**Kick-off: robot vacuum mop**

Families with pets and small flats want a floor robot that vacuums every day and mops when asked. We make small household appliances and will build 50,000 a year. Aim for a factory cost of 45 euros.

**Use**
- It runs under furniture with 85 mm of clearance, and turns between chair legs 400 mm apart.
- It crosses hard floors and short carpet at 0.25 m/s or more, and door sills of 15 mm.
- It notices furniture and doesn't fall down stairs.
- It weighs less than 3 kg without water, so that one hand can lift it.
- It draws 2,700 Pa of suction, and runs 1.7 hours on a charge at a rated 22 W.
- It holds 600 ml of dust. The dust container is rinsed under the tap.
- Emptying it and cutting away wound hair take no tools.
- It lasts 1,000 working hours, about an hour a day for three years.

**What it must fit**
- The dock is finished. Its two sprung contacts stand 80 mm apart, 120 mm ahead of the robot's centre, and work between 5 and 12 mm above the floor. They give 19 V. The dock sends a 38 kHz infrared beacon.
- The same 19 V supply has a 5.5 x 2.1 mm plug, for charging without the dock.
- Another team designs the mop accessory, a tank for 350 ml of water with a cloth. Give it a place and something to catch on. It need not be aboard together with the dust. The robot must stay on all its wheels with 0.35 kg of water.

**Our shop**
- Our moulds open in a straight line, with straight slides. We have none that unscrew.
- Assembly is by hand at benches, with screwdrivers and simple jigs.

# The design

### What the floor asks for

The mop is the heavy case: 2.5 kg of robot and 0.35 kg of water make 28 N. A 15 mm sill sets the underside, the wheel travel and the wheel torque. The 85 mm of clearance sets everything above.

| Choice | Taken | What loses, and why |
|---|---|---|
| Finding its way | gyro, wheel encoders, infrared | A laser turret adds some 20 mm: 75 + 20 = 95 mm, over 85. It also costs more than any motor here. |
| Wheels | sprung arms | With fixed axles, the skids behind the wheels, 6.2 mm above the floor, would come to rest on a 15 mm sill and hold the tyres off the floor. |
| Battery | four 2.6 Ah cells in a row | Three cells give 10.8 x 2.6 / 22 = 1.28 h. |
| Dust and water | one rear bay, by turns | Both need 950 ml; the bay has under 1,000 ml, from which walls, latch and filters still take their share. |
| Fan motor | brushless | At 20,000 rpm, carbon brushes are doubtful for 1,000 h. |

The body is a disc, so it can turn wherever it can enter. Drive wheels stand on its centre line, 219 mm apart, with a caster at the nose. The battery lies ahead of the axle, under the main board. The roller lies just behind the axle, and a short throat leads from it to the bin.

### Keeping the nose down

A rear bin and a front caster pull against each other. I estimate the empty centre of mass 19 mm ahead of the axle: 2.5 x 19 = 47.5 kg mm. Water 105 mm behind takes away 36.8. The remaining 10.7, over the 110 mm to the caster's contact, leaves about 1 N on it.

Two steel blocks beside the caster make this possible. They weigh 79 g each and give 0.158 x 123 = 19 kg mm; without them the nose would lift. The mass limit leaves room for them.

### Crossing a sill

The bumper strip is 15.5 mm above the floor. A ramp behind it lifts the nose, and skids bridge the edges underneath.

Each wheel hangs on its gear case, which swings 29° about a pin 49 mm ahead of the axle and drops the tyre 25 mm. The spring pulls 8 N at 42.5 mm above the pivot, so it gives 8 x 42.5 / 49 = 7 N at the tyre. That is less than the 10 N of weight, so the robot normally rests on firm stops. At full drop, the spring gives only about 3.5 N at the tyre, its initial tension included.

With water, a wheel carries 13.5 N. Lifting it over 15 mm takes 13.5 N x 27.4 mm = 0.37 N m.

| Drive | Needed | Given |
|---|---|---|
| Wheel | 0.37 N m at a sill | 16 mN m stall x 57 x 0.66 = 0.60 N m |
| Roller, 1,200 rpm | 0.04 N m, or 5 W (estimate) | 7 W x 0.81 = 5.7 W |
| Side brush, 150 rpm | 0.03 N m, or 0.5 W (estimate) | 1 W x 0.73 = 0.7 W |

I allow 90% for each gear mesh. Peak wheel torque puts 0.6 / 0.012 = 50 N on the last teeth. They are therefore module 0.8; the faster stages are 0.5. The axle runs in a sintered bronze bush.

### Air, dust and hair

A 62 mm impeller at 20,000 rpm has a tip speed of 65 m/s. Its ideal pressure is 1.2 x 65² = 5,070 Pa, so 2,700 Pa asks for 53% of it. Soft foam seals the bin to the throat and to the fan duct. The lid carries the filters, so they stay out of the way when the dust is tipped out.

The 38 mm roller has three V-shaped soft blades with rows of bristles between them. Separate strips would slide into undercut helical grooves, which need an unscrewing mould. Instead the grooves flare, so four straight jaws can release the core, and the blades are moulded over it. Twenty-four pegs and a hoop at each end lock them.

Felt rings guard the roller's ends. Two tabs free its guard, and the roller then slips out of a square socket.

### Seeing edges and furniture

Three infrared sensors look down. The front one is 39 mm ahead of the caster's contact, which is 0.14 s at full speed. Three more look forward through the bumper and also hear the dock. The bumper moves 4 mm, and a blow from ahead breaks a light beam after 0.9 mm. Nothing looks down behind, so the controller must reverse only over ground that it has just crossed.

### Pieces and how they are made

At 50,000 a year, moulds pay for almost everything. Walls, posts and screw seats are moulded into the chassis, which needs no slides.

| Pieces | Material | Process and what it asks |
|---|---|---|
| Chassis, bumper, housings, wheel arms, bin | ABS | injection moulding; drafted walls, straight slides for side holes |
| Top shell, blower casing | PC-ABS | injection moulding |
| Gears, small bearings | acetal, PA6 | injection moulding; gates kept off the teeth; two straight slides for the beads on each side brush's shaft |
| Impeller | PBT-GF30 | injection moulding; disc thicker toward the hub |
| Tyres, roller blades | TPE | moulded over keyed ABS |
| Suction lip | natural rubber | pressed |
| Bumper spring, charging pads | stainless 301, nickelled brass | stamped |
| Suspension springs | spring steel | coiled |
| Pivot pins, caster stem | C10C steel | cold headed |
| Counterweights | S235 steel | sawn from bar, drilled |
| Gaskets, mesh, inlet flap | foam, fabric, PET | die cut |
| Boards | FR4 | etched and soldered |

The cost aim decides for brushed motors everywhere but the fan, and for repeated gears: four identical wheel gears, four side gears and four small pinions. Motors, battery, switches, screws and the glass top plate are bought.

### Leads that do no harm in the wrong socket

The leads meet at one flat board. Sockets that take the same plug have the same pin-out. The wheel leads have slack, because their motors swing. The battery lead lies in a loop, so the pack comes out before it is unplugged.

### Building and mending

Sensors, caster, roller drive, wheel modules and side drives go into the chassis, then the blower and main board. The bumper is hung from above, and the bin slides in. The top shell follows, held by six screws from below, and a strip then traps the bumper. Roller, guard, side brushes and battery go in last, from underneath, where they can also be replaced. Gears, pins and bushes run in silicone grease with PTFE.

### Check against the brief

| Target | Verdict |
|---|---|
| 50,000 a year | not shown: moulding suits the number, but mould cycles and bench hours are to be worked out. The 72 tufts of each roller, 3.6 million a year, need a tufting machine or a brush maker, beyond screwdrivers and simple jigs |
| 45 euros | not costed, so parts, moulds and labour must be priced before release; brushed motors, repeated gears and no turret serve it |
| Under 85 mm | met: 75.3 mm over the button |
| Between legs 400 mm apart | met: body 331 mm; as it turns, the soft brush tips reach 213 mm from its centre and bend past the legs |
| 0.25 m/s | met by gearing: 85 rpm on 65 mm tyres is 0.29 m/s; carpet to be tested |
| 15 mm sill | to be tested; torque suffices, but a smooth tyre on a square edge would need a grip of 1.56, so the 2 mm deep tread blocks must bite, or the tyre needs coarser ones |
| Furniture and stairs | to be tested |
| Under 3 kg | met by estimate: 2.5 kg, before the counterweights grow |
| 2,700 Pa | to be tested; the filter's pleats are 5 mm deep, not 8, so they resist the air about 1.6 times as much, and their loss at the working airflow is to be worked out |
| 1.7 h at 22 W | met when new: 14.4 x 2.6 / 22 = 1.70 h, with no reserve for ageing, so 18650 cells of more than 2.6 Ah must go in if it is to hold for three years; at full suction the robot draws about 2.2 A, which leaves 1.2 h |
| 600 ml of dust | not shown: a pleated element 8 mm deep would leave about 575 ml under it. With one of 5 mm the whole frame sits 2 mm higher, at 12.8 ml a mm, and its tray 1 mm more, at 7.9 ml: 575 + 2 x 12.8 + 7.9 = 608 ml. That is only 1% over, on an estimate, so the volume must be taken from the model, and the bin or its filter frame altered if it falls short |
| Rinsing | to be tested: bin and latch spring stand water, and the lid's hinge pins are stainless, because plain steel may rust; the zinc-plated latch screw, its washer and the two band screws must become stainless too; the paper filter comes out first |
| Emptying and hair without tools | met: bin, roller and side brushes come out by hand. A screw in each side brush would call for a tool when hair winds under its hub, so the square shaft ends in two springy prongs, whose beads hold the brush instead; their hold is to be tested |
| 1,000 h | to be tested; the brushed motors are the doubt: their makers must state the brush life at these loads, and any motor that falls short must be replaced by a longer-lived one |
| Dock and plug | met: pads 80 mm apart, 120 mm ahead, 8 mm up; 5.5 x 2.1 mm jack; 38 kHz receivers |
| Mop accessory | place and two catch slots given; staying on all wheels is missed: on a level floor the estimate leaves only 1 N on the caster, and a slope or a hard start can lift it. The counterweights must grow, within the 0.5 kg that the mass limit leaves; how much is to be worked out for the steepest slope and the hardest start, and also where it fits, as caster, charging leads and main board hem the blocks in |

The model that follows still has the present counterweights. They hold up its release, because larger ones alter the moulded chassis.

design.py (build123d, millimetres) builds the pieces and their assembly, and ends with product, the parts list, where each made piece names the folder of its shop programs. Its other words: bodies: what moves as one, the first standing still; joins: how the copies of a body hold; joints: a tree, each at 0 in the pose drawn; stops: copies that meet at the end of a range; couples: gears, screws, belts and cables; followers: pushed along until they touch; rolls: how it runs on the floor; springs: their two ends; cables: drawn only; order: each copy with the way it comes from, and how far; show: about six seconds of the product at work; along: threaded on before the wire is fixed; bends: pressed aside as the other moves; limbs: a latch, tab or flap that bends as part of its piece; yearly: how many are made in a year; spec: the ratings, loads, sizes and flows of such a product; drives: what moves each axis; tools: tool points with their payload. Part 1 of 4:

FILE: design.py
"""Round robot vacuum and mop, 330 x 75, with the dust bin fitted. The nose points to +y; z = 0 is the floor."""

import math
from collections import namedtuple
from functools import cache

from build123d import *

# The 350 ml water tank with its cloth takes the place of the dust bin; like the dock and the remote it is an accessory

# ---- Moulding and fastening
WALL, INNER_WALL, THIN = 2.5, 2.0, 1.5
DRAFT, TALL_DRAFT = 1.0, 0.55
GATE_FLAT = 0.3  # the gated edges of button and latch are set back, so that their stubs clear the guides
BOSS, PILOT, CLEAR = 6.6, 2.3, 3.2  # for ST2.9 screws
SMALL_BOSS, SMALL_PILOT, SMALL_CLEAR = 4.8, 1.75, 2.4  # for ST2.2 screws
SIDES = (1, -1)  # right, left

# ---- Levels above the floor
BELLY, COLLAR, SEAM, WALL_TOP, DECK, HEIGHT = 10, 19, 22, 68.5, 71, 75
FLOOR = BELLY + WALL
EAR_TOP = COLLAR + WALL

# ---- Shells
BODY_R, BELLY_R, RIM_Z = 163.5, 140, 19.5
TRAVEL = 4  # of the bumper; the front wall is set back by as much
FRONT_R, NOSE_HALF, SHELL_END, END_SLANT = 157, 93, -12.5, 15
DECK_AT, DECK_R, PLATE_R, PLATE_T = (0, -1.5), 155, 151.5, 2  # the deck leaves the bumper room to swing; its plate is toughened glass
GLUE_RINGS, GLUE_D, GLUE_DEPTH = ((135, 12), (50, 4)), 20, 0.5  # radius and count; two-part silicone in these wells holds the glass and lets the dry deck expand under it
WELLS, WELL_D, WELL_TOP = [(s * x, y) for x, y in ((61, 113), (150, -22), (121.5, -79.5)) for s in SIDES], 7, 56
FUNNEL_H = 7  # on each well; they find the bosses of the top shell before its slots meet the panels
PANEL_ANGLE, PANEL_R, PANEL_W, PANEL_TOP, PANEL_NOTCH = 22, 156.5, 46, 66, (36, 60)
ROCKER_AT, JACK_AT = (-7, 44), (10, 44)  # along the panel and up
BUTTON_AT, BUTTON_D, BUTTON_STROKE, BUTTON_PLAY = (0, 70), 20, 0.3, 0.6  # the play under the glass keeps it from pressing its switch
SPEAKER_AT, SPEAKER_D, SPEAKER_HOLE_R = (-125, -58.5), 20, 5

# ---- Bumper
BUMPER_R, BUMPER_END, STRIP_R, STRIP_Z, STRIP_SEAM, BUMPER_Z = 165.5, -5.5, 154, 15.5, 27, 17.5
RAMP_AT, RAMP_R, RAMP_HEAD, RAMP_Z = (0, -1.5), 142, 151.3, 16  # a 15 mm sill passes under the bumper and lifts the nose on this ramp
STRIP_SCREWS = [(s * x, y) for x, y in ((162, 1.5), (127.5, 99), (23, 159.5)) for s in SIDES]
FLANGE_Z, HOOK_D, HOOK_X, HOOK_Z, STOP_X = 68.7, 4, 42, 57, 32
SWING, SWING_Y, SWING_BACK, SIDE_PLAY = 0.83, 153, 0.7, 2.4  # a blow on a flank swings it about its nose, which gives way a little, until the hook at its end meets the wall
HOOK_R = FRONT_R - WALL + 0.45 - HOOK_D / 2
HOOK_Y = math.sqrt(HOOK_R**2 - HOOK_X**2) - TRAVEL
FLAG_X, BARRIER_Y, BARRIER_Z, BARRIER_EAR, TRIP = 62, 130.6, 50, 10, 0.9  # a flag cuts its beam after so much; a full swing moves it 1.5
VISOR_HALF, VISOR_Z, VISOR_T = 112, (38, 56), 1.2
LEAF_AT, LEAF_Z, LEAF_T, LEAF_R = (0, 131.5), 57, 0.3, 1.2
LEAF_ROOT, LEAF_WING, LEAF_W, LEAF_RISE, LEAF_REACH, LEAF_HEEL, LEAF_ANGLE = 7, 38, 7, 3, 5.5, 4.5, 6.5

# ---- Sensors and lamps: x, y, underside, turn
CLIFFS = [(0, 149.3, STRIP_Z, 180), (148.5, 35.5, STRIP_Z, 101), (-148.5, 35.5, STRIP_Z, 79)]
LAMPS = [(s * 43, 1.5, BELLY, 0) for s in SIDES]
CLIFF_SIZE, LAMP_SIZE, DIVIDER = (26, 8), (41, 9), (1.1, 5.6)
WINDOW_H, SMALL_BOARD_T, WINDOW_SCREW, CLIFF_GAP = 10, 1.2, 4.5, 21.5  # each window's board is screwed down so far beyond its ends
CLIFF_LENS, EYE_LENS, LENS_BORE, LENS_COLLAR, COLLAR_DEPTH = 3.5, 8.5, 3.4, 4.8, 2.4
CLIFF_LEAD, EYE_LEAD, LAMP_LEAD, LEAD_PITCH = (9.6, 1.8), (0, -10.2), (-13, 0), 3.6  # rows of solder holes
EYES, EYE_Z = [(0, 143), (36, 149), (-36, 149)], 49  # bearing and radius of the forward sensors
EYE_BOARD, EYE_SCREW, HOOD_LENGTH, HOOD_EAR, HOOD_SEAT = (-13, 13, -12, 4), (0, -6), 12, (17, 2.5), -3

# ---- Battery bay, charging pads, caster
COVER_HALF, COVER_Y, COVER_T = 80.5, (13, 105), 2
COVER_SCREWS, COVER_TABS = [(s * 30.3, 97.3) for s in SIDES], (-55, 55)
LABEL_HALF, LABEL_Y, LABEL_T = 52, (17.5, 88.5), 0.25
PACK_SIZE, PACK_Y, BAY_TOP = (74, 68, 20), 52, 34  # four 18650 cells side by side
PLUG_ROOM, PLUG_AT, PLUG_SIZE, PLUG_Z = (30, 66, 23, 65), (51.5, 42), (10, 7), (-8, 10)  # room for two fingers on the plug, and for the slack of its lead
PADS, PAD_SIZE, PAD_T, PLINTH_Z = [(s * 40, 120) for s in SIDES], (22, 17.5), 0.46, 8.5
PLINTH_HALF, PLINTH_Y, FACET_HALF = 55.2, (107, 132), (26, 20.5)
PAD_TAB, PAD_FOLD, PAD_R = 13, 2.5, 0.5  # two tabs go through the floor and are folded over it
PAD_KNEE, PAD_RISE = PAD_SIZE[0] / 2 - PAD_T - PAD_R, FLOOR - PLINTH_Z - 2 * PAD_R
PAD_LEG = PAD_RISE + math.pi / 2 * (PAD_R + PAD_T / 2) + PAD_FOLD
CASTER_AT, CASTER_WELL, CASTER_TRAIL, CASTER_D, CASTER_TURN = (0, 118), 47, 8, 21, -62
FORK_Z, FORK_TOP, SOCKET_TOP, STEM_D = 8, 27, 38, 4
WEIGHTS, WEIGHT_SIZE, WEIGHT_HOLE, WEIGHT_Z = [(s * 37, 123) for s in SIDES], (19.05, 25.4, 23), 7.5, 15.5  # keep the caster down under a full bin or tank on a level floor; they must grow, as a slope or a hard start can still lift it

# ---- Gears
PRESSURE, SHIFT, BACKLASH = 20, 0.3, 0.2  # degrees; modules; modules
FINE, COARSE, PINION, GEAR_PIN = 0.5, 0.8, 12, 2
PIN_SEAT, PIN_PRESS, PIN_PRESS_ABS = GEAR_PIN + 0.03, GEAR_PIN - 0.05, GEAR_PIN - 0.02  # each pin is pressed into its case of acetal or ABS, and the cover slips over it
WHEEL_TEETH, SIDE_TEETH, ROLLER_TEETH = (30, 44, 30), 44, (42, 14, 27)
GEAR_GATE_R, RELIEF_W, RELIEF_DEPTH = 4, 2.5, 0.5  # the stub of the roller gear's gate runs in a ring groove of the lid
# Teeth, pins and bushes of all five gear cases run in silicone grease with PTFE

# ---- Wheel modules; points are (y, z), or (x, y) in plan
TYRE_D, TYRE_W, TYRE_X, RIM_D = 65, 19, 109.5, 56
BLOCKS, BLOCK_STEP, TREAD_DEPTH, CROSS_GROOVE, CENTRE_GROOVE = 38, 0.5, 2, 0.9, 1.2  # in each row; every other block is shorter, and lower by the step
RIM_KEYS, RIM_KEY_H = 12, 1  # cross ribs and a bead lock the tyre, which is moulded over them
AXLE, PIVOT, WHEEL_MOTOR, HORN, ANCHOR_Y = (0, TYRE_D / 2), (49, 23), (45, 43), (56, 65.5), -22
ARM_X, ARM_DEPTH, ARM_END_R, DROP, ARM_RIB = 120, 13, 15, 29, (3, 19.2)
PIVOT_D, PIVOT_HEAD, PIVOT_X, PIVOT_LENGTH, PIVOT_KNURL = 4, (6.5, 1.2), 75, 65, 5  # its head is inboard
PIN_TOP, WHEEL_PINS, GEAR_RECESS = 15.2, (18, 14, 14), 2  # depth of their ends in the arm; lengths, from the third gear to the first
PIN_GRIP = 2.8  # the straight foot of each pin's seat, under a tapered lead
SLOT_RUN, MIDDLE_SEAT, ARM_SCREW_CLEAR = 0.5, GEAR_PIN + 0.2, 2.6  # in the cover: each slot's length over its width; width of the middle pin's slot; screw holes
CAM_R, CAM_DWELL, CAM_END = 34.3, (107, 81), (31, 72)  # about the pivot: the drop switch stays pressed for the first 21 mm of drop
ARM_SCREWS = [(28, 47), (36.5, 21.8), (8.3, 46.6)]
SPRING_X, SPRING_D, POST_D = 128, 6, 3.5
GUSSET_FOOT, GUSSET_TOP = 6, HORN[1] - 0.5  # a gusset backs the spring's post, and the hook rests on it
WHEEL_OPENING = [(97, -38), (120.5, -38), (120.5, -21.5), (138, -21.5), (138, 44), (117, 44), (117, 35), (97, 35)]
WHEEL_ROOM = [(97, -38), (122, -38), (122, -27), (138, -27), (138, 62), (81, 62), (81, 20), (97, 20)]
WHEEL_EARS, HOUSING_TOP = [(109, -44), (89, 14), (122, 68)], 60.5
DROP_SWITCH_AT, DROP_SWITCH_SIZE = (112.5, 41), (5.8, 12.8, 6.5)

# ---- Roller; its axis is at (y, z), other points are (x, y)
ROLLER, ROLLER_D, CORE_D, CORE_BORE, CORE_X, IDLE_COLLAR, PLUG_FLANGE, THROAT_RIB = (-37, 19), 38, 16, 9, (-66, 73), 4, 1.3, 1.5
CHEVRONS, APEX, TWIST = 3, 56, 1.65  # blades, with a row of tufts between each two; the first one's tip of the V, in degrees ahead of straight down; degrees a mm
FLAP_HALF, FLAP_NOTCH, FLAP_WEB, FLAP_T = 64.8, (31.5, 34), 4, (1.2, 0.8)  # a notch in each arm lets it flex; the height left under the notch; thickness at root and edge
FLAP_EASE, FLAP_LEAN = 0.6, 5  # the edge winds less than the root, and leans away from the notch by so many degrees
GROOVE_FLOOR, GROOVE_DEPTH, GROOVE_FLARE, FLAP_FOOT = 0.8, 0.8, 52, (3.2, 0.5)  # the root of each blade lies in a groove, under a foot so wide and high
HOOP, PEG_D, PEG_DEPTH, PEGS = (1, 1.4), 2, 2.4, (6, 22, 42, 58)  # a hoop at each end, width and depth, and pegs in the core's wall key the blades
TUFTS, TUFT_PITCH = 24, 5.4
TUFT_D, TUFT_DEPTH, CORE_DRILLED = 2.4, 3.2, 5  # each hole goes through the core's wall, and the staple bites into its sides
DOG = (2.8, 11, 2.2)  # width, span and length of the two keys on the drive plug, which turn the core by keyways in its bore
TROUGH_X, TROUGH_R, THROAT_HALF, IDLE_END, CAP_SIZE = (-78, 75), 20.5, 30, -86, 12
ROLLER_EARS = [(-70, -10.5), (14, -10.5), (-84, -54), (80.5, -57)]
DRIVE_X, DRIVE_DEPTH, DRIVE_END_R, DRIVE_NOSE = 82.5, 9, 13.5, 12.6
DRIVE_SCREWS, DRIVE_SHELF, SQUARE, ROLLER_PIN_FOOT = [(73, -38.5), (73, -30)], 49, 5, -2.8
GUARD_X, GUARD_Y, GUARD_Z, MOUTH_X, MOUTH_Y = (-87, 82), (-69, -13.5), 8, (-71.5, 74), (-54.3, -18)
LIP_SCREWS, CLAMP_Z, LATCH_X, HOOKS_X = [(x, -62.5) for x in (-59, -19, 25, 65)], 7.15, (-39.5, 45.5), (-83, 79.6)
LATCH_NOTCH, SKID_X, SKID_Z = (12.5, -63.4), (-85.5, 80), 6.2
GUARD_BARB, GUARD_PLAY, GUARD_FLOAT = 2.25, 0.1, 0.5  # reach of each front hook from its back; the outer screw bosses' play in their slots, and their further room across

# ---- Side brushes
BRUSH_X, BRUSH_Y, BRUSH_TURN, BRUSH_R, HUB_D, BRUSH_ARM = 104, 90, (96, 79), 75.5, 22, 26
DISH_R, DISH_Z, HUB_Z, TUFT_Z, TUFT_ROOT = 28, 14.5, 4.5, 7.2, 2.8
BRUSH_STUB = (4, 4.8, 1.6, 5.2)  # round end of the square shaft: its width, the width over its two beads, its slit, its level; the beads hold the brush, and their slopes let a hand pull it off
SIDE_Z, SIDE_DEPTH, SIDE_R, SIDE_EARS = 22, 13, 13.5, [(20, 16.5), (20, -16.5), (52, 13)]
SIDE_STEP = FINE * (SIDE_TEETH + PINION) / 2
SIDE_BOSSES, SIDE_PIN_FOOT = (2.8, 3.4, 6.4), SIDE_Z - 0.6  # under the three gears

# ---- Air path
FAN_AT, IMPELLER_D, BLADES, VOLUTE_Z, VOLUTE_TOP, DUCT_TOP = (-28, -1), 62, 9, 46, 59.5, 69
FAN_EARS, FAN_EAR_T, FAN_WASHER, EXHAUST_Y = [(-59, 36), (8, 28), (14, -22)], 2, 1.5, (-63, -44)
FAN_SEAT, FAN_CLAMP = VOLUTE_Z - FAN_WASHER * 5 / 6, VOLUTE_Z + FAN_EAR_T + FAN_WASHER * 5 / 6
VOLUTE_SCREWS = [(-19, 39.3), (8.8, -13.5), (-73, -8), (-84, -41), (-135, -41)]
DUCT_SCREWS = [(FAN_AT[0] + s * x, y) for x, y in ((31, -27), (40.5, -54)) for s in SIDES]
BULKHEAD_Y, BULKHEAD_HALF = -66.5, 103
INLET_FOAM, OUTLET_FOAM = 3, 3.5  # soft open-cell polyurethane, 4 kPa when squeezed by a third: the two gaskets push the bin with 4.4 N
DUCT_END, OUTLET_RIM = BULKHEAD_Y + 2.35, 3.2
INLET, OUTLET = (-THROAT_HALF, THROAT_HALF, 23, 39), (-68, 12, 61, 67)  # x from, x to, z from, z to

# ---- Bin
BAY_HALF, BAY_FRONT, BIN_HALF, BIN_FRONT, BIN_R, BIN_TOP, WING_END = 100, -69.5, 99.1, -70.5, 161, 70.5, -106.5
BIN_RIM, LID_LIP, LID_PLAY, LID_OPEN, BIN_OUT = 53, 48, 0.2, 194.5, 210  # the lid swings right over with the filters in it
LID_HINGE, KNUCKLE_D, BIN_KNUCKLE, LID_KNUCKLE = (BIN_FRONT + 2, BIN_RIM), 4.2, (84, 92), (76, 83.7)
CATCH_Y, CATCH_T, CATCH_TIP, BEAD_Y, BEAD_BITE = (-107, -90), 1.2, 34, (-104, -92), 0.6  # two springy tabs hang from the lid's lip
KEEL_Y, KEEL_W, GRIP_HALF, GRIP_Y = (-141.5, -100), 2.5, 21, (-138, -126)  # a keel on the lid runs in a slot of the deck, so that the wide bin can't jam askew
MOP_CATCH, BIN_GATE = (BAY_HALF + 4.6, -83.5), (0, -104)
BAND_SCREWS, LUG_Z = [(s * 67, -146) for s in SIDES], SEAM - INNER_WALL
LATCH_Y, LATCH_Z, LATCH_STROKE, SEAT_Z = -151, 54, 3, 21
LATCH_HALF, RAIL_X, RAIL_Y, RAIL_W, RAIL_PLAY = 20.2, 18, LATCH_Y - 1, 2.6, 0.15
TOOTH_HALF, TOOTH_Y, TOOTH_TOP = 8, (LATCH_Y + 3.5, LATCH_Y + 7), DECK + 1.8  # the gaskets push it against the back of its pocket
FILTER_Z, FILTER_FLANGE, FLAP_Z, FLAP_DROP, FILM_T = 57, 59.5, 42, 20, 0.1
FILTER_SEAT, FILTER_TOP, FILTER_FOAM, FILTER_GAP = 58, FILTER_FLANGE + THIN, 2, 1.4
PLEAT_H = 5  # a deeper element would take room from the dust

# ---- Main board
BOARD_HALF, BOARD_Y, BOARD_Z, BOARD_T = 47, (44, 126), 44, 1.6
BOARD_POSTS = [(s * x, y) for x, y in ((31, 60), (21, 113)) for s in SIDES]
BOARD_TOP = BOARD_Z + BOARD_T
Series = namedtuple("Series", "name amps pitch ends depth header height wire")  # ends: length beyond the outer poles; height: with the plug in; wire: across one core
XH = Series("JST XH", 3, 2.5, 4.9, 5.75, 7, 9.8, 1.2)
PH = Series("JST PH", 2, 2, 3.9, 4.5, 6, 8, 1.2)
ZH = Series("JST ZH", 1, 1.5, 3, 3.5, 4.5, 5.6, 0.9)
PICO = Series("Molex PicoBlade", 1, 1.25, 3, 3.2, 4.2, 5.2, 0.9)
SIDE_SOCKETS = [("wheel", PH, 6, 61), ("drop", ZH, 3, 73), ("cliff", PH, 4, 83), ("brush", PH, 2, 93), ("eye", PH, 5, 104), ("bump", PH, 3, 116)]
REAR_SOCKETS = [
    ("switch", ZH, 3, 36), ("jack", XH, 2, 28), ("battery", XH, 5, 15), ("right lamp", ZH, 2, 4),
    ("roller", PH, 2, -4), ("fan", XH, 4, -14.5), ("left lamp", ZH, 2, -24), ("speaker", PICO, 2, -32),
]
FRONT_SOCKETS = [("nose cliff", PH, 4, -20), ("nose eye", PH, 5, 19), ("pads", XH, 2, 32)]
SOCKETS = {  # series, poles, x, y, turn; sockets that take the same plug have the same pin-out
    **{f"{hand} {name}": (series, poles, s * (BOARD_HALF - 4), y, 90) for s, hand in zip(SIDES, ("right", "left")) for name, series, poles, y in SIDE_SOCKETS},
    **{name: (series, poles, x, BOARD_Y[0] + 4, 0) for name, series, poles, x in REAR_SOCKETS},
    **{name: (series, poles, x, BOARD_Y[1] - 4, 0) for name, series, poles, x in FRONT_SOCKETS},
}
SOCKET_NAMES = {
    (PH, 2): "Two pole socket", (PH, 3): "Three pole socket", (PH, 4): "Four pole socket", (PH, 5): "Five pole socket", (PH, 6): "Six pole socket",
    (XH, 2): "Large two pole socket", (XH, 4): "Large four pole socket", (XH, 5): "Large five pole socket",
    (ZH, 2): "Small two pole socket", (ZH, 3): "Small three pole socket", (PICO, 2): "Fine two pole socket",
}


# ---------------------------------------------------------------- Sketches and features
def polar(r, angle, about=(0, 0)):
    return about[0] + r * math.cos(math.radians(angle)), about[1] + r * math.sin(math.radians(angle))


def bearing(a, b):
    return math.degrees(math.atan2(b[1] - a[1], b[0] - a[0]))


def disc(d, *at):
    with BuildSketch() as s:
        with Locations(*(at or [(0, 0)])):
            Circle(d / 2)
    return s.sketch


def oblong(width, at, datum):
    """A disc that is drawn out a little along the line to the datum."""
    with BuildSketch() as s:
        with Locations(at):
            SlotCenterToCenter(SLOT_RUN, width, rotation=bearing(datum, at))
    return s.sketch


def outline(points, r=0):
    with BuildSketch() as s:
        turn = sum(a[0] * b[1] - b[0] * a[1] for a, b in zip(points, [*points[1:], points[0]]))
        Polygon(*(points if turn > 0 else points[::-1]), align=None)
        if r:
            fillet(s.vertices(), r)
    return s.sketch


def rect(x0, x1, y0, y1, r=0):
    return outline([(x0, y0), (x1, y0), (x1, y1), (x0, y1)], r)


def tile(w, h, at=(0, 0), turn=0, r=0):
    return Pos(*at) * Rot(0, 0, turn) * rect(-w / 2, w / 2, -h / 2, h / 2, r)


def hull(*circles):
    """The outline of a belt round circles (centre, radius), taken anticlockwise."""
    pairs = list(zip(circles, [*circles[1:], circles[0]]))
    normals = [bearing(a, b) - math.degrees(math.acos((ra - rb) / math.dist(a, b))) for (a, ra), (b, rb) in pairs]
    with BuildSketch() as s:
        with BuildLine():
            for k, ((a, ra), (b, rb)) in enumerate(pairs):
                CenterArc(a, ra, normals[k - 1], (normals[k] - normals[k - 1]) % 360)
                Line(polar(ra, normals[k], a), polar(rb, normals[k], b))
        make_face()
    return s.sketch


def grown(sketch, by, corners=Kind.INTERSECTION):
    with BuildSketch() as s:
        add(sketch)
        offset(amount=by, kind=corners)
    return s.sketch


def both(sketch, about=Plane.YZ):
    """A sketch of the right side, with its image on the left."""
    return sketch + sketch.mirror(about)


def union(sketches):
    first, *rest = sketches
    return first + rest if rest else first


def prism(sketch, z0, z1, draft=0, plane=Plane.XY):
    """The sketch drawn from z0 to z1; it narrows by the draft on the way."""
    solids = []
    for face in sketch.faces():
        solid = Solid.extrude(Pos(0, 0, z0) * face, (0, 0, z1 - z0))
        if draft:
            sides = [f for f in solid.faces() if f.bounding_box().size.Z > abs(z1 - z0) / 2]
            solid = solid.draft(sides, Plane((0, 0, z0), z_dir=(0, 0, z1 - z0)), draft)
        solids.append(plane.location * solid)
    return solids[0] if len(solids) == 1 else Part(solids)


def pad(sketch, z0, z1, draft=0, plane=Plane.XY):
    add(prism(sketch, z0, z1, draft, plane))


def pocket(sketch, z0, z1, draft=0, plane=Plane.XY):
    add(prism(sketch, z0, z1, draft, plane), mode=Mode.SUBTRACT)


def turned(profile, at=(0, 0)):
    """A profile of (radius, z) points, or a sketch of one, revolved about an upright axis."""
    with BuildPart() as p:
        with BuildSketch(Plane.XZ):
            add(outline(profile) if isinstance(profile, list) else profile)
        revolve(axis=Axis.Z)
    return Pos(*at) * Rot(0, 0, -90) * p.part


def rounded(points, *corners):
    """An outline with single corners rounded: (index, radius)."""
    with BuildSketch() as s:
        add(outline(points))
        for k, r in corners:
            fillet(s.vertices().sort_by_distance((*points[k], 0))[0], r)
    return s.sketch


def lean(height, draft=TALL_DRAFT):
    return height * math.tan(math.radians(draft))


def bores(spots, mouth, end, d, draft=0):
    """Holes with a lead-in at their mouth."""
    way = math.copysign(0.4, end - mouth)
    hole = turned([(0, mouth), (d / 2 + 0.3, mouth), (d / 2, mouth + way), (d / 2 - lean(abs(end - mouth), draft), end), (0, end)])
    add([Pos(*at) * hole for at in spots], mode=Mode.SUBTRACT)


def slotted_bore(at, datum, mouth, end, width):
    """A short slot that points at the datum, with a lead-in at its mouth."""
    pocket(oblong(width, at, datum), mouth, end)
    pocket(oblong(width + 0.6, at, datum), mouth, mouth + math.copysign(0.3, end - mouth), 45)


def pilots(spots, mouth, end, d=PILOT):
    """Blind holes for thread-forming screws."""
    bores(spots, mouth, end, d, TALL_DRAFT)


def countersinks(spots, face, back):
    """For ISO 7050 ST2.2 screws, whose heads lie flush."""
    add([turned([(0, face), (2.2, face), (SMALL_CLEAR / 2, face + 1), (SMALL_CLEAR / 2, back), (0, back)], at) for at in spots], mode=Mode.SUBTRACT)


def hook(x, half, y, way, foot, under, barb=1.85):
    """A springy arm whose back is at y, with its barb toward way"""
    top = under + 2.7
    side = outline([(y, foot), (y + way * 1.2, foot), (y + way * 1.1, under), (y + way * barb, under), (y + way * barb, under + 0.5), (y + way * 0.9, top), (y + way * 0.12, top)])
    return prism(side, x - half - 1, x + half + 1, plane=Plane.YZ) & prism(tile(2 * half, 8, (x, y)), foot, top + 1, TALL_DRAFT)


def fan_spigots(spots):
    """Each screw of the blower bears on a spigot, so that the rubber washers under and over its ear are squeezed by a sixth."""
    pad(disc(5.4, *spots), FAN_SEAT, FAN_CLAMP, TALL_DRAFT)
    pocket(disc(3.1, *spots), FAN_SEAT, FAN_CLAMP, -TALL_DRAFT)
    pilots(spots, FAN_SEAT, FAN_SEAT - 8.5)


def teeth(module, count):
    """Involute spur teeth; pinions are shifted out and wheels in, so that the centre distances stay standard."""
    shift, angle = SHIFT if count < 17 else -SHIFT, math.radians(PRESSURE)
    pitch = module * count / 2
    tip, root = pitch + module * (0.9 + shift), pitch - module * (1.25 - shift)

    def half(r):
        roll = math.acos(min(pitch * math.cos(angle) / r, 1))
        return math.degrees((math.pi / 2 + 2 * shift * math.tan(angle) - BACKLASH / 2) / count + math.tan(angle) - angle - math.tan(roll) + roll)

    radii, step = (root, (root + tip) / 2, tip), 360 / count
    with BuildSketch() as s:
        with BuildLine():
            for k in range(count):
                up, down = ([polar(r, k * step + way * half(r)) for r in radii] for way in (-1, 1))
                ThreePointArc(*up)
                Line(up[2], down[2])
                ThreePointArc(*down[::-1])
                Line(down[0], polar(root, (k + 1) * step - half(root)))
        make_face()
    return s.sketch


def meshed(centres, stages, first=0):
    """The turn of each shaft of a train at which its teeth mesh; stages are (teeth on this shaft, teeth on the next)."""
    turns = [first]
    for a, b, (za, zb) in zip(centres, centres[1:], stages):
        way = bearing(a, b)
        turns.append(way + 180 - (0.5 - (way - turns[-1]) * za / 360 % 1) * 360 / zb)
    return turns


# ---- Gear trains, from the output back to the motor
WHEEL_STAGES = [(WHEEL_TEETH[2], PINION), (WHEEL_TEETH[1], PINION), (WHEEL_TEETH[0], PINION), (WHEEL_TEETH[0], PINION)]  # 57 to 1
FIRST_STEP = FINE * (WHEEL_TEETH[0] + PINION) / 2
THIRD_AT = polar(COARSE * (WHEEL_TEETH[2] + PINION) / 2, 8, AXLE)
SECOND_AT = polar(FINE * (WHEEL_TEETH[1] + PINION) / 2, -15, THIRD_AT)
FIRST_AT = polar(FIRST_STEP, bearing(SECOND_AT, WHEEL_MOTOR) - math.degrees(math.acos(math.dist(SECOND_AT, WHEEL_MOTOR) / 2 / FIRST_STEP)), SECOND_AT)
WHEEL_SHAFTS = [AXLE, THIRD_AT, SECOND_AT, FIRST_AT, WHEEL_MOTOR]
WHEEL_TURNS = meshed(WHEEL_SHAFTS, WHEEL_STAGES)
WHEEL_MOTOR_TURN = bearing(FIRST_AT, WHEEL_MOTOR) + 90
SIDE_STAGES = [(SIDE_TEETH, PINION)] * 3  # 49 to 1
SIDE_SHAFTS = [(k * SIDE_STEP, 0) for k in range(4)]
ROLLER_STAGES = [(ROLLER_TEETH[2], ROLLER_TEETH[1]), (ROLLER_TEETH[0], PINION)]  # 6.75 to 1
IDLER_AT = polar(COARSE * sum(ROLLER_STAGES[0]) / 2, 62, ROLLER)
ROLLER_MOTOR = polar(COARSE * sum(ROLLER_STAGES[1]) / 2, 36, IDLER_AT)
ROLLER_SHAFTS = [ROLLER, IDLER_AT, ROLLER_MOTOR]
ROLLER_TURNS = meshed(ROLLER_SHAFTS, ROLLER_STAGES)
ROLLER_MOTOR_TURN = bearing(IDLER_AT, ROLLER_MOTOR) + 90
DRIVE_LID_SCREWS = [polar(15, 147, ROLLER), polar(13.5, 36, ROLLER_MOTOR)]
# Face of each motor: diameter of its boss, pitch circle and thread of its two screws
WHEEL_FACE, ROLLER_FACE, SIDE_FACE, FAN_FACE = (6.4, 17, 3), (10, 16, 2.5), (7.4, 17, 2), (8, 16, 2)  # the first two as on the 370 and 385 cans


def face_screws(face, centre=(0, 0), turn=0):
    return [polar(face[1] / 2, turn + k * 180, centre) for k in range(2)]


def motor_seat(face, centre, turn, mouth, end):
    """The pilot that centres a motor by its boss, and the holes of its screws."""
    bores([centre], mouth, end, face[0] + 0.1)
    pocket(disc(face[2] + 0.2, *face_screws(face, centre, turn)), mouth, end)


def side_frame(side):
    """Where a side gearmotor stands: its origin is the brush axis, its x points to its motor."""
    return Location((side * BRUSH_X, BRUSH_Y, 0), (0, 0, 90 + side * 90))


PANEL_SPOTS = [Pos(*polar(PANEL_R, a)) * Rot(0, 0, a) for a in (-PANEL_ANGLE, 180 + PANEL_ANGLE)]


def panel_frame(side):
    """The outer face of a side panel: x along it, y up, z outward."""
    angle = -PANEL_ANGLE if side > 0 else 180 + PANEL_ANGLE
    return Plane((*polar(PANEL_R, angle), 0), x_dir=(*polar(1, angle + 90), 0), z_dir=(*polar(1, angle), 0))


def eye_frame(angle, radius):
    """Plan position of a forward sensor, on the face of its board: its y points outward."""
    return Pos(0, -TRAVEL) * Rot(0, 0, -angle) * Pos(0, radius)


def plan(place):
    return tuple(place.position)[:2]


def window_screws(size, x=0, y=0, z=0, turn=0):
    return [polar(s * (size[0] / 2 + WINDOW_SCREW), turn, (x, y)) for s in SIDES]


def behind(y):
    """All that lies behind the slanted gaps between shell and bumper; they reach the rim at y."""
    slope = math.tan(math.radians(END_SLANT))
    right = [(175, -175), (175, y - (175 - BODY_R) * slope), (145, y + (BODY_R - 145) * slope)]
    return outline(right + [(-u, v) for u, v in right[::-1]])


def panel_slots(z0, z1, seat):
    """Four slotted posts that take the edges of the two side panels."""
    posts = union([at * both(rect(-INNER_WALL - 1.8, 1.8, PANEL_W / 2 - 3, PANEL_W / 2 + 2), Plane.XZ) for at in PANEL_SPOTS])
    slots = union([at * rect(-INNER_WALL - 0.05, 0.05, -PANEL_W / 2 - 0.1, PANEL_W / 2 + 0.1) for at in PANEL_SPOTS])
    mouths = prism(grown(slots, 0.8), z1, z1 + math.copysign(2.6, seat - z1), 20)
    return prism(posts, z0, z1, TALL_DRAFT) - prism(slots, seat, z1, -TALL_DRAFT) - mouths


# ---------------------------------------------------------------- Chassis
BRUSHES = [(s * BRUSH_X, BRUSH_Y) for s in SIDES]
SIDE_POSTS = [plan(side_frame(s) * Pos(*at)) for s in SIDES for at in SIDE_EARS]
CLIFF_POSTS = [at for spot in CLIFFS for at in window_screws(CLIFF_SIZE, *spot)]
LAMP_POSTS = [at for spot in LAMPS for at in window_screws(LAMP_SIZE, *spot)]
HOOD_POSTS = [plan(eye_frame(*eye) * Pos(s * HOOD_EAR[0], HOOD_EAR[1])) for eye in EYES for s in SIDES]
BARRIER_POSTS = [(s * (FLAG_X - BARRIER_EAR), BARRIER_Y) for s in SIDES]


def belly(inset=0):
    """The flat belly and the cone that rises from it to the rim."""
    r, z = BODY_R - inset, BELLY + inset
    return turned([(0, z), (BELLY_R - inset / 5, z), (r, RIM_Z + inset * 0.7), (r, SEAM), (0, SEAM)])


def dish(at, rise=0):
    """The hollow round a side brush; with rise, the hump that it makes inside."""
    r = DISH_R + rise / 3
    return turned(rounded([(0, 0), (r + 1, 0), (r + 1, BELLY - 1 + rise), (r - 0.7, BELLY + 0.7 + rise), (r - 5, BELLY + 1.1 + rise), (15, DISH_Z + rise), (0, DISH_Z + rise)], (4, 6), (5, 3)), at)


def bay_plan():
    half = [(BAY_HALF - 4.5, BAY_FRONT), (BAY_HALF - 4.5, -103), (BAY_HALF, -103), (BAY_HALF, -116), (106.5, -121.3), (106.5, -180)]
    return outline(half + [(-x, y) for x, y in half[::-1]]) + (rect(-140, 140, -180, WING_END + 1) - disc(2 * BIN_R - 0.4))


def trough_plan():
    y = ROLLER[0]
    return rect(*TROUGH_X, y - TROUGH_R, y + TROUGH_R) + rect(IDLE_END, TROUGH_X[0], y - CAP_SIZE / 2 - 0.15, y + CAP_SIZE / 2 + 0.15)


def roller_ears(d):
    return union([hull((at, d / 2), ((at[0] * 0.93, at[1] * 0.8 + ROLLER[0] * 0.2), d / 2 - 0.5)) for at in ROLLER_EARS])


def arm_plan(less=0):
    return hull((AXLE, ARM_END_R - less), (PIVOT, 4.5 - less), (WHEEL_MOTOR, 14 - less))


def under_ramp(rise=1.2):
    """All that lies under the front ramp and its ledge, up to so far inside their wall."""
    foot, head = RAMP_R - rise / 3, RAMP_HEAD - rise
    ring = turned([(foot, 0), (175, 0), (175, BUMPER_Z + rise), (head, BUMPER_Z + rise), (head, RAMP_Z + rise / 3), (foot, BELLY + rise)], RAMP_AT)
    return ring & prism(rect(-180, 180, SHELL_END - 1, 180), 0, SEAM)


def plinth():
    """The raised seat of the charging pads; two skids lead up from it into the ramp."""
    rear, front = PLINTH_Y
    side = outline([(rear - 1, PLINTH_Z), (front, PLINTH_Z), (front + 8, BELLY + 0.6), (RAMP_HEAD - 3.8, RAMP_Z), (RAMP_HEAD - 3.8, SEAM), (rear - 1, SEAM)])
    skids = both(outline([(0, front - 1), (PLINTH_HALF - 3.2, front - 1), (PLINTH_HALF, front + 8), (PLINTH_HALF, 150), (0, 150)]))
    cone = turned([(0, PLINTH_Z - 1), (RAMP_HEAD - 7.5, PLINTH_Z - 1), (RAMP_HEAD - 0.5, RAMP_Z), (RAMP_HEAD - 0.5, SEAM), (0, SEAM)], RAMP_AT)
    return prism(side, -60, 60, plane=Plane.YZ) & prism(rect(-PLINTH_HALF, PLINTH_HALF, rear, front, 2) + skids, RAMP_Z, 0, DRAFT) & cone


def facet(more=0):
    """What is cut away between the skids: a slope behind the nose window, so that no edge there hooks on a sill."""
    foot, head = PLINTH_Y[1], CLIFFS[0][1] - CLIFF_SIZE[1] / 2
    wide, narrow = (half + more for half in FACET_HALF)
    side = outline([(foot - 2, 0), (foot - 2, PLINTH_Z - 1 + more), (foot, PLINTH_Z + more), (head, STRIP_Z - 0.2 + more), (head + 5, STRIP_Z - 0.2 + more), (head + 5, 0)])
    return prism(side, -40, 40, plane=Plane.YZ) & prism(outline([(-wide, foot), (wide, foot), (narrow, head + 4), (-narrow, head + 4)]), PLINTH_Z - 1, SEAM, DRAFT)


def chassis_tub():
    """The lower shell: a cone at the rear and sides, set back and ramped under the bumper."""
    rear = lambda y: prism(behind(y), SEAM, 0, DRAFT)
    nose = lambda half, z: prism(rect(-half, half, 90, 170), SEAM, z, 8)
    ledge, shelf = BUMPER_Z + 0.3, BUMPER_Z + 2.6
    ramp = turned([(0, BELLY), (RAMP_R, BELLY), (RAMP_HEAD, RAMP_Z), (RAMP_HEAD, ledge), (0, ledge)], RAMP_AT)
    ramp_room = turned([(0, FLOOR), (RAMP_R - 0.8, FLOOR), (RAMP_HEAD - 2.8, RAMP_Z + 1.2), (RAMP_HEAD - 2.3, shelf), (0, shelf)], RAMP_AT)
    rim = turned([(0, ledge), (FRONT_R - 0.15, ledge), (FRONT_R, SEAM), (0, SEAM)], (0, -TRAVEL))
    rim_room = turned([(0, shelf), (FRONT_R - WALL - 0.1, shelf), (FRONT_R - WALL, SEAM), (0, SEAM)], (0, -TRAVEL))
    with BuildPart() as p:
        add((belly() + nose(NOSE_HALF + 1.5, BELLY)) & (ramp + rim + rear(SHELL_END)))
        add(plinth())
        for x, y, z, turn in CLIFFS:
            pad(tile(CLIFF_SIZE[0] + 5.2, CLIFF_SIZE[1] + 5.2, (x, y), turn, 2.5), SEAM, z, DRAFT)
        pad(disc(SMALL_BOSS + 1.4, *CLIFF_POSTS), SEAM, ledge, DRAFT)
        add((belly(WALL) + nose(NOSE_HALF - 1, FLOOR)) & (ramp_room + rim_room + rear(SHELL_END - WALL)), mode=Mode.SUBTRACT)
    return p.part


def chassis_walls():
    """What rises from the cone of the floor: bay walls, wheel collars, screw wells and seats."""
    bay_wall = [(BAY_HALF, -68.5), (BAY_HALF, -116), (105.6, -120.6), (120.6, -105.6), (118.7, -103.7), (105.4, -117), (BAY_HALF + WALL, -114.7), (BAY_HALF + WALL, -68.5)]
    room = outline(WHEEL_ROOM, 3)
    with BuildPart() as p:
        pad(both(outline(bay_wall)), BELLY, DECK - 0.2, TALL_DRAFT)
        pad(both(grown(room, INNER_WALL) - room + disc(BOSS + 2, *WHEEL_EARS) - room), COLLAR, BELLY, -DRAFT)
        pad(disc(WELL_D + 4.4, *WELLS), BELLY, WELL_TOP + FUNNEL_H, TALL_DRAFT)
        pocket(disc(BOSS + 0.6, *WELLS), WELL_TOP, WELL_TOP + FUNNEL_H, -6)
        pad(disc(SPEAKER_D + 3.6, SPEAKER_AT) - disc(SPEAKER_D - 3, SPEAKER_AT), BELLY, COLLAR + 2, DRAFT)
        pocket(disc(SPEAKER_D + 0.2, SPEAKER_AT), COLLAR, COLLAR + 2)
        add(panel_slots(BELLY, SEAM + 10, SEAM))
        for x, y, z, turn in CLIFFS:
            pad(tile(CLIFF_SIZE[0] + 4.4, CLIFF_SIZE[1] + 4.4, (x, y), turn, 2), z + WALL, BELLY + 3, DRAFT)
        pad(disc(SMALL_BOSS + 0.4, *CLIFF_POSTS), STRIP_Z + WINDOW_H, STRIP_Z, -DRAFT)
        add(facet(WALL))
        add(turned([(0, 0), (175, 0), (175, RIM_Z + 1.5), (BODY_R, RIM_Z + 1.5), (BELLY_R, BELLY + 1.5), (0, BELLY + 1.5)]), mode=Mode.SUBTRACT)
        add(under_ramp(), mode=Mode.SUBTRACT)
    return p.part


def chassis_front_wall():
    """The wall behind the bumper, with the posts that carry its sensors."""
    ring = disc(2 * FRONT_R, (0, -TRAVEL)) - disc(2 * (FRONT_R - WALL), (0, -TRAVEL))
    gaps = union([tile(2 * CLIFF_GAP, 30, (x, y), turn) for x, y, z, turn in CLIFFS])
    ends, feet = (both(rect(x, BODY_R - 3.4, SHELL_END - WALL, SHELL_END)) for x in (FRONT_R - 2, FRONT_R - 3))
    notches = lambda half: union([eye_frame(*eye) * rect(-half, half, 0, 15) for eye in EYES[1:]])
    stands = both(rect(FLAG_X + 3.8, FLAG_X + 6.2, BARRIER_Y - 6, 136.8))
    brackets = disc(SMALL_BOSS + 0.4, *BARRIER_POSTS) + both(rect(FLAG_X - BARRIER_EAR, FLAG_X - 4, BARRIER_Y - 0.7, BARRIER_Y + 0.7))
    seat = EYE_Z + HOOD_SEAT
    with BuildPart() as p:
        pad((ring & rect(-170, 170, SHELL_END - WALL, 170)) - gaps + ends, SEAM, WALL_TOP, TALL_DRAFT)
        add(prism(feet, SEAM, BELLY, -TALL_DRAFT) & belly(1))  # its ends stand on the floor, so that the core draws out
        pocket(notches(HOOD_EAR[0] + 3.4), seat, DECK, -DRAFT)
        pocket(notches(EYE_LENS + 3.8), EYE_Z + EYE_SCREW[1] - 3.2, seat, -DRAFT)
        posts = prism(disc(SMALL_BOSS + 0.4, *HOOD_POSTS), seat, FLOOR - 1, -TALL_DRAFT), prism(brackets, BARRIER_Z, FLOOR - 1, -TALL_DRAFT), prism(stands, FLOOR - 1, BARRIER_Z + 3, TALL_DRAFT)
        add([post - under_ramp() for post in posts])
        pocket(both(tile(14, 5.1, (FLAG_X, BARRIER_Y))), BARRIER_Z, BARRIER_Z + 3)
    return p.part

@cache
def make_chassis():
    base, (roller_y, roller_z), weight_top = FLOOR - 1, ROLLER, WEIGHT_Z + WEIGHT_SIZE[2]
    cover = rect(-COVER_HALF, COVER_HALF, *COVER_Y, 4)
    bay = tile(PACK_SIZE[0] + 1, PACK_SIZE[1] + 1.1, (0, PACK_Y), r=0.8) + rect(*PLUG_ROOM, 2)
    throat, edge = rect(-THROAT_HALF, THROAT_HALF, BULKHEAD_Y, roller_y), roller_y - TROUGH_R
    ramp = outline([(edge, BELLY), (edge, FLOOR + 0.4), (BULKHEAD_Y + 0.1, SEAM), (BULKHEAD_Y, COLLAR), (BULKHEAD_Y - 0.5, COLLAR - 0.2), (edge - 2.2, FLOOR), (edge - 2.2, BELLY)])
    with BuildPart() as p:
        add(chassis_tub())
        add([(dish(at, WALL) & belly(1)) - under_ramp() for at in BRUSHES])
        add([chassis_walls(), chassis_front_wall()])
        # Humps over the battery and the caster
        pad(grown(cover, WALL), base, FLOOR + COVER_T)
        pad(grown(bay, INNER_WALL), base, BAY_TOP + INNER_WALL, DRAFT)
        add(prism(disc(CASTER_WELL + 2 * WALL, CASTER_AT), base, FORK_TOP + 1 + WALL, DRAFT) - under_ramp())
        webs = [hull((at, 2.3), (polar(CASTER_WELL / 2, bearing(CASTER_AT, at), CASTER_AT), 2.2)) for at in HOOD_POSTS[:2]]
        add(prism(union(webs), FORK_TOP + WALL, FLOOR, -TALL_DRAFT) - under_ramp())
        # Collar of the roller trough, the ramp of its throat, and the sill of the bin bay
        pad(grown(trough_plan(), INNER_WALL) + grown(throat, INNER_WALL) + roller_ears(BOSS + 0.6) + union([tile(6, 2, (x, GUARD_Y[1] + 1.2)) for x in HOOKS_X]) + rect(-BULKHEAD_HALF, BULKHEAD_HALF, BAY_FRONT, BULKHEAD_Y), COLLAR, base, -DRAFT)
        pocket(rect(-THROAT_HALF + 0.5, THROAT_HALF - 0.5, BULKHEAD_Y, roller_y), BELLY, COLLAR, DRAFT)
        pad(ramp, -THROAT_HALF + 0.2, THROAT_HALF - 0.2, plane=Plane.YZ)
        pad(both(rect(BULKHEAD_HALF - 8, BULKHEAD_HALF + 2.2, BULKHEAD_Y, BULKHEAD_Y + 2) + rect(BULKHEAD_HALF + 0.1, BULKHEAD_HALF + 2.2, BAY_FRONT, BULKHEAD_Y)), base, COLLAR + 10, TALL_DRAFT)
        # Ribs and posts
        pad(both(union([rect(38.5, 80, y - 0.75, y + 0.75) for y in (FAN_EARS[0][1], 56)]) + rect(51.25, 52.75, PLUG_ROOM[3], 104)), COLLAR - 1, base, -DRAFT)
        pad(disc(BOSS, *SIDE_POSTS, *COVER_SCREWS), SIDE_Z, base, -DRAFT)
        pad(disc(BOSS, *BOARD_POSTS), BOARD_Z, FORK_TOP + 2, -DRAFT)
        pad(tile(8, 1.3, BUTTON_AT) + tile(1.3, 8, BUTTON_AT), BOARD_Z, BAY_TOP + 1, -DRAFT)  # backs the board under the start switch
        pad(disc(BOSS + 1.6, *FAN_EARS[:2]), FAN_SEAT, base, -TALL_DRAFT)
        pad(disc(BOSS + 1.6, LEAF_AT), LEAF_Z, FORK_TOP + 2, -TALL_DRAFT)
        pad(disc(STEM_D + 5, CASTER_AT), SOCKET_TOP, FORK_TOP + 2, -DRAFT)
        pad(disc(SMALL_BOSS + 0.4, *LAMP_POSTS), BELLY + WINDOW_H, base, -DRAFT)
        # Each weight lies between the ends of a rib, round a post
        pad(union([tile(1.8, WEIGHT_SIZE[1] + 3.8, at) for at in WEIGHTS]), WEIGHT_Z + 3, FLOOR - 0.5, -DRAFT)
        pocket(union([tile(WEIGHT_SIZE[0], WEIGHT_SIZE[1] + 0.4, at) for at in WEIGHTS]), WEIGHT_Z, WEIGHT_Z + 3, -10)
        pad(union([tile(8.4, 1.8, at) for at in WEIGHTS]), WEIGHT_Z, base, -DRAFT)
        pad(disc(BOSS, *WEIGHTS), weight_top - 0.5, base, -TALL_DRAFT)
        # Each arm is guided by a rib beside its pivot, and another rib behind its head keeps the pin in
        pad(both(rect(ARM_X - 2.3, ARM_X - 0.3, PIVOT[0] - 3, PIVOT[0] + 4)), PIVOT[1] - PIVOT_D / 2 - 0.2, base, -DRAFT)
        pad(both(tile(1.6, 9, (PIVOT_X - PIVOT_HEAD[1] - 1.3, PIVOT[0]))), PIVOT[1] + 1, base, -DRAFT)
        # Recesses in the belly
        add([facet(), *[dish(at) for at in BRUSHES]], mode=Mode.SUBTRACT)
        pad(disc(HUB_D + 5, *BRUSHES) - disc(HUB_D + 2, *BRUSHES), DISH_Z + 2, DISH_Z - 2, TALL_DRAFT)
        pad(disc(HUB_D + 5, *BRUSHES) - disc(2 * RAMP_HEAD - 1, RAMP_AT), DISH_Z + 2, BUMPER_Z + 1)  # outside the ramp each ring runs up to the ledge
        pocket(cover, BELLY - 1, BELLY + COVER_T)
        pocket(bay, base, BAY_TOP, DRAFT)
        pocket(disc(CASTER_WELL, CASTER_AT), PLINTH_Z - 1, FORK_TOP + 1, DRAFT)
        pad(disc(STEM_D + 5, CASTER_AT), FORK_TOP + 1, FORK_TOP)
        pocket(disc(WELL_D, *WELLS), BELLY - 1, WELL_TOP - WALL, TALL_DRAFT)
        pocket(disc(5, FAN_EARS[0]), BELLY, FAN_SEAT - 10, TALL_DRAFT)
        pocket(disc(5, LEAF_AT), FORK_TOP, LEAF_Z - 10, TALL_DRAFT)
        pocket(disc(3.6, *WEIGHTS), PLINTH_Z, weight_top - 11, TALL_DRAFT)
        # The hooks of the mop holder go up through these slots and catch over the floor
        pocket(both(tile(4, 10, MOP_CATCH, r=1)), BELLY, BELLY + 1.2)
        pocket(both(tile(2, 8, (MOP_CATCH[0] + 0.7, MOP_CATCH[1]))), BELLY, FLOOR + 0.5)
        # Openings
        pocket(bay_plan(), BELLY - 1, SEAM + 1, -TALL_DRAFT)
        pocket(both(rect(BAY_HALF - 5, BAY_HALF, -104, -90)), FLOOR, COLLAR)
        pocket(both(outline(WHEEL_OPENING, 2)), BELLY - 1, COLLAR, -DRAFT)
        pocket(both(grown(outline(WHEEL_ROOM, 3), INNER_WALL + 0.2) & rect(125, 145, 45, 70)), COLLAR, SEAM)
        pocket(trough_plan(), BELLY - 1, COLLAR, -DRAFT)
        pocket(disc(DRIVE_NOSE + 0.1, ROLLER), TROUGH_X[1] - 1, DRIVE_X - 2, plane=Plane.YZ)
        pocket(rect(DRIVE_X - 0.3, DRIVE_X + DRIVE_DEPTH + THIN + 0.5, roller_y - 12.5, roller_y + 14, 1), BELLY - 1, FLOOR)
        pocket(union([rect(x - 6.5, x + 6.5, BULKHEAD_Y, LATCH_NOTCH[1] + 1.6) for x in LATCH_X] + [rect(x - 2.2, x + 2.2, GUARD_Y[1] - 2.3, GUARD_Y[1] + 0.2) for x in HOOKS_X]), BELLY - 1, COLLAR, -TALL_DRAFT)
        pocket(union([tile(12.6, 2.4, (x, BULKHEAD_Y)) for x in LATCH_X]), FLOOR, COLLAR, -TALL_DRAFT)  # ledges for the guard's latches
        # Two slots take the drag on the guard by its outer screw bosses, so that its front hooks stay on their ledges
        slots = [hull(*[((x + s * GUARD_FLOAT, y), SMALL_BOSS / 2 + GUARD_PLAY) for s in SIDES]) for x, y in (LIP_SCREWS[0], LIP_SCREWS[3])]
        pocket(union(slots) + disc(11, *BRUSHES), BELLY - 1, DISH_Z + WALL + 0.5)
        pocket(disc(1.6, SPEAKER_AT, *[polar(SPEAKER_HOLE_R, 90 + 72 * k, SPEAKER_AT) for k in range(5)]), BELLY - 1, COLLAR)
        for (x, y, z, turn), size in [*((c, CLIFF_SIZE) for c in CLIFFS), *((c, LAMP_SIZE) for c in LAMPS)]:
            add([prism(tile(size[0] + 0.2, size[1] + 0.2, (x, y), turn, 1), z + WALL, BELLY - 1, -TALL_DRAFT), prism(tile(size[0] + 2.3, size[1] + 2.3, (x, y), turn, 1), z + WALL, SEAM, -DRAFT)], mode=Mode.SUBTRACT)
        pocket(union([tile(1.2, PAD_TAB + 0.3, (x + s * (PAD_SIZE[0] / 2 - 0.3), y)) for x, y in PADS for s in SIDES]), PLINTH_Z - 1, FLOOR)
        pocket(union([rect(x - 6.5, x + 6.5, COVER_Y[0] - 4, COVER_Y[0] + 7) for x in COVER_TABS]), FLOOR, FLOOR + COVER_T)
        pocket(union([rect(x - 6.5, x + 6.5, COVER_Y[0], COVER_Y[0] + 7) for x in COVER_TABS]), BELLY, FLOOR)
        pocket(tile(PLUG_SIZE[0] + 0.2, PLUG_SIZE[1] + 0.2, PLUG_AT), BAY_TOP, BAY_TOP + INNER_WALL)
        pocket(disc(STEM_D + 0.15, CASTER_AT), FORK_TOP, SOCKET_TOP)
        pocket(disc(CLEAR, *WELLS), WELL_TOP - WALL, WELL_TOP)
        # Pilot holes
        pilots([(s * x, y) for x, y in WHEEL_EARS for s in SIDES] + ROLLER_EARS, COLLAR, base)
        pilots(SIDE_POSTS, SIDE_Z, SIDE_Z - 8.2)
        pilots(COVER_SCREWS, BELLY + COVER_T, SIDE_Z - 1.2)
        pilots(BOARD_POSTS, BOARD_Z, BOARD_Z - 8.6)
        fan_spigots(FAN_EARS[:2])
        pilots([LEAF_AT], LEAF_Z, LEAF_Z - 8)
        pilots(WEIGHTS, weight_top - 0.5, weight_top - 9.5)
        for spots, top in ((CLIFF_POSTS, STRIP_Z + WINDOW_H), (LAMP_POSTS, BELLY + WINDOW_H), (HOOD_POSTS, EYE_Z + HOOD_SEAT), (BARRIER_POSTS, BARRIER_Z)):
            pilots(spots, top, top - 6, SMALL_PILOT)
    return p.part


def make_bulkhead():
    """Front wall of the bin bay, with the dust inlet and the air outlet; y is up"""
    with BuildPart() as p:
        pad(rect(-BULKHEAD_HALF, BULKHEAD_HALF, COLLAR, DECK), 0, INNER_WALL)
        pocket(rect(*INLET, 2) + rect(*OUTLET, 2), 0, INNER_WALL)
        pocket(both(rect(LID_KNUCKLE[0] - 1.5, BIN_KNUCKLE[1] + 1.5, BIN_RIM - 5, BIN_RIM + 5, 1.5)), 0, INNER_WALL)  # room for the hinges of the bin
    return p.part


def gasket(window, width, thick):
    with BuildPart() as p:
        pad(grown(rect(*window, 2), width) - rect(*window, 2), 0, thick)
    return p.part


def make_inlet_gasket():
    return gasket(INLET, 3, INLET_FOAM)


def make_outlet_gasket():
    return gasket(OUTLET, OUTLET_RIM, OUTLET_FOAM)


def make_switch_panel():
    """Takes a 19 x 13 rocker switch and an M8 charging jack"""
    with BuildPart() as p:
        pad(rect(-PANEL_W / 2, PANEL_W / 2, SEAM, PANEL_TOP, 1), 0, -INNER_WALL)
        pocket(tile(12.9, 19.2, ROCKER_AT) + disc(8.2, JACK_AT), 0, -INNER_WALL)
    return p.part


def make_grille():
    """The exhaust"""
    with BuildPart() as p:
        pad(rect(-PANEL_W / 2, PANEL_W / 2, SEAM, PANEL_TOP, 1), 0, -INNER_WALL)
        with BuildSketch(Plane.XY):
            with Locations((0, 44)), GridLocations(4.4, 0, 8, 1):
                SlotOverall(30, 2.6, rotation=90)
        extrude(amount=-INNER_WALL, mode=Mode.SUBTRACT)
    return p.part


def make_battery_cover():
    top = BELLY + COVER_T
    with BuildPart() as p:
        pad(rect(-COVER_HALF + 0.3, COVER_HALF - 0.3, COVER_Y[0] + 0.3, COVER_Y[1] - 0.3, 3.7) - disc(CASTER_WELL, CASTER_AT), BELLY, top)
        add([dish(at) for at in BRUSHES], mode=Mode.SUBTRACT)
        pocket(rect(-LABEL_HALF - 0.2, LABEL_HALF + 0.2, LABEL_Y[0] - 0.2, LABEL_Y[1] + 0.2, 1), BELLY, BELLY + LABEL_T + 0.05)
        y = COVER_Y[0]
        for x in COVER_TABS:  # hook over the floor of the chassis
            pad(outline([(y + 0.3, top), (y + 2.3, top), (y + 2.3, FLOOR + 1.7), (y - 2, FLOOR + 1.7), (y - 2, FLOOR + 0.6), (y + 0.3, FLOOR + 0.1)]), x - 6, x + 6, plane=Plane.YZ)
        pocket(disc(CLEAR, *COVER_SCREWS), BELLY, top)
        pocket(disc(6.2, *COVER_SCREWS), BELLY, BELLY + 0.7)
    return p.part


def make_label():
    with BuildPart() as p:
        pad(rect(-LABEL_HALF, LABEL_HALF, *LABEL_Y, 1), 0, LABEL_T)
    return p.part


def make_battery_pad():
    with BuildPart() as p:
        pad(tile(60, 36, r=3), 0, 3)
    return p.part


def window(size):
    """A cup that drops into the belly from inside; its board closes it and holds it down."""
    with BuildPart() as p:
        pad(tile(*size, r=1), WALL, 0.3)
        pad(tile(size[0] + 2, size[1] + 2, r=1), WALL, WINDOW_H, TALL_DRAFT)
        pocket(tile(size[0] - 2.2, size[1] - 2.2, r=0.5), 1.4, WALL + 1.1, -DRAFT)
        pocket(tile(size[0] - 0.5, size[1] - 0.5, r=0.5), WALL + 1.1, WINDOW_H, -TALL_DRAFT)
    return p.part


def make_cliff_window():
    """Passes infrared light; the divider of the tunnel block cuts its pane in two."""
    with BuildPart() as p:
        add(window(CLIFF_SIZE))
        pocket(tile(DIVIDER[0] + 0.1, DIVIDER[1] + 0.1), 0, 1.4)
    return p.part


def make_cliff_tunnels():
    """Opaque: the emitter's light reaches the phototransistor only by way of the floor. All but its divider is"""
    lenses, step = [(s * CLIFF_LENS, 0) for s in SIDES], WALL + 1.2
    with BuildPart() as p:
        pad(tile(2 * CLIFF_LENS + 6.8, CLIFF_SIZE[1] - 0.7, r=1), step, WINDOW_H - 0.05, TALL_DRAFT)
        pad(tile(2 * CLIFF_LENS + 5.7, DIVIDER[1] + 0.1, r=1), step, 1.4)
        pad(tile(*DIVIDER), 1.4, 0)
        pocket(disc(LENS_BORE, *lenses), 1.4, WINDOW_H, -TALL_DRAFT)
        pocket(disc(LENS_COLLAR, *lenses), WINDOW_H - COLLAR_DEPTH, WINDOW_H)
    return p.part


def hood_holes():
    """Through the ears of the hood."""
    return [prism(disc(SMALL_CLEAR, (s * HOOD_EAR[0], HOOD_EAR[1])), -HOOD_SEAT + 1, -40, plane=Plane.XZ) for s in SIDES]


def make_eye_hood():
    """Opaque tunnels for the emitter and the phototransistor, with the dock receiver between them. z = 0 is the face of the board, y is up"""
    lenses, top, (ear, depth) = [(s * EYE_LENS, 0) for s in SIDES], EYE_BOARD[3] + 0.1, HOOD_EAR
    with BuildPart() as p:
        pad(rect(EYE_BOARD[0], EYE_BOARD[1], -3.9, top + 1.2, 1), 0, THIN)
        pad(rect(-EYE_LENS, EYE_LENS, top, top + 1.2), 0, -SMALL_BOARD_T)  # keys the board
        pad(disc(LENS_COLLAR + 2, *lenses), 0, HOOD_LENGTH, TALL_DRAFT)
        pad(disc(SMALL_BOSS, EYE_SCREW), 0, 7, TALL_DRAFT)
        pad(both(rect(EYE_LENS + 1.8, ear + 2.6, HOOD_SEAT, HOOD_SEAT + INNER_WALL)), 0, 2 * depth, TALL_DRAFT)
        pocket(disc(LENS_BORE, *lenses), THIN, HOOD_LENGTH, -TALL_DRAFT)
        pocket(disc(LENS_COLLAR, *lenses), 0, COLLAR_DEPTH)
        pocket(tile(8.2, 5.6), 0, THIN)
        pilots([EYE_SCREW], 0, 6, SMALL_PILOT)
        add(hood_holes(), mode=Mode.SUBTRACT)
    return p.part


def make_lamp_window():
    return window(LAMP_SIZE)


def small_board(size):
    with BuildPart() as p:
        pad(tile(size[0] + 2 * WINDOW_SCREW + 5.6, size[1] + 0.4, r=2), 0, SMALL_BOARD_T)
        pocket(disc(SMALL_CLEAR, *window_screws(size)), 0, SMALL_BOARD_T)
    return p.part


def make_eye_board():
    with BuildPart() as p:
        pad(rect(*EYE_BOARD, 1) - disc(SMALL_CLEAR, EYE_SCREW), 0, SMALL_BOARD_T)
    return p.part


def make_weight():
    """Sawn from 3/4 x 1 inch bright bar"""
    with BuildPart() as p:
        pad(tile(*WEIGHT_SIZE[:2]) - disc(WEIGHT_HOLE), 0, WEIGHT_SIZE[2])
    return p.part


def make_infrared_board():
    return small_board(CLIFF_SIZE)


def make_lamp_board():
    return small_board(LAMP_SIZE)


def make_main_board():
    with BuildPart() as p:
        pad(rect(-BOARD_HALF, BOARD_HALF, *BOARD_Y, 3), 0, BOARD_T)
        pocket(disc(CLEAR, *BOARD_POSTS), 0, BOARD_T)
    return p.part


def make_charging_pad(folded=True):
    half, outer = PAD_KNEE, PAD_R + PAD_T
    high = outer + (PAD_RISE if folded else PAD_LEG)
    knee = lambda z, way: (disc(2 * outer, (half, z)) - disc(2 * PAD_R, (half, z))) & rect(half, half + 2, z, z + 2 * way)
    tab = knee(outer, -1) + rect(half + PAD_R, half + outer, outer, high)
    if folded:
        tab += knee(high, 1) + rect(half - PAD_FOLD, half, high + PAD_R, high + outer)
    with BuildPart() as p:
        pad(rect(-half + 0.6, half - 0.6, -PAD_SIZE[1] / 2, PAD_SIZE[1] / 2, 2) + rect(-half, half, -PAD_TAB / 2, PAD_TAB / 2), 0, PAD_T)
        pad(both(tab), -PAD_TAB / 2, PAD_TAB / 2, plane=Plane.XZ)
    return p.part


# ---------------------------------------------------------------- Top shell
def shell_room():
    r = BODY_R - WALL
    return turned([(0, 0), (r + lean(SEAM), 0), (r - lean(DECK - SEAM), DECK), (0, DECK)])
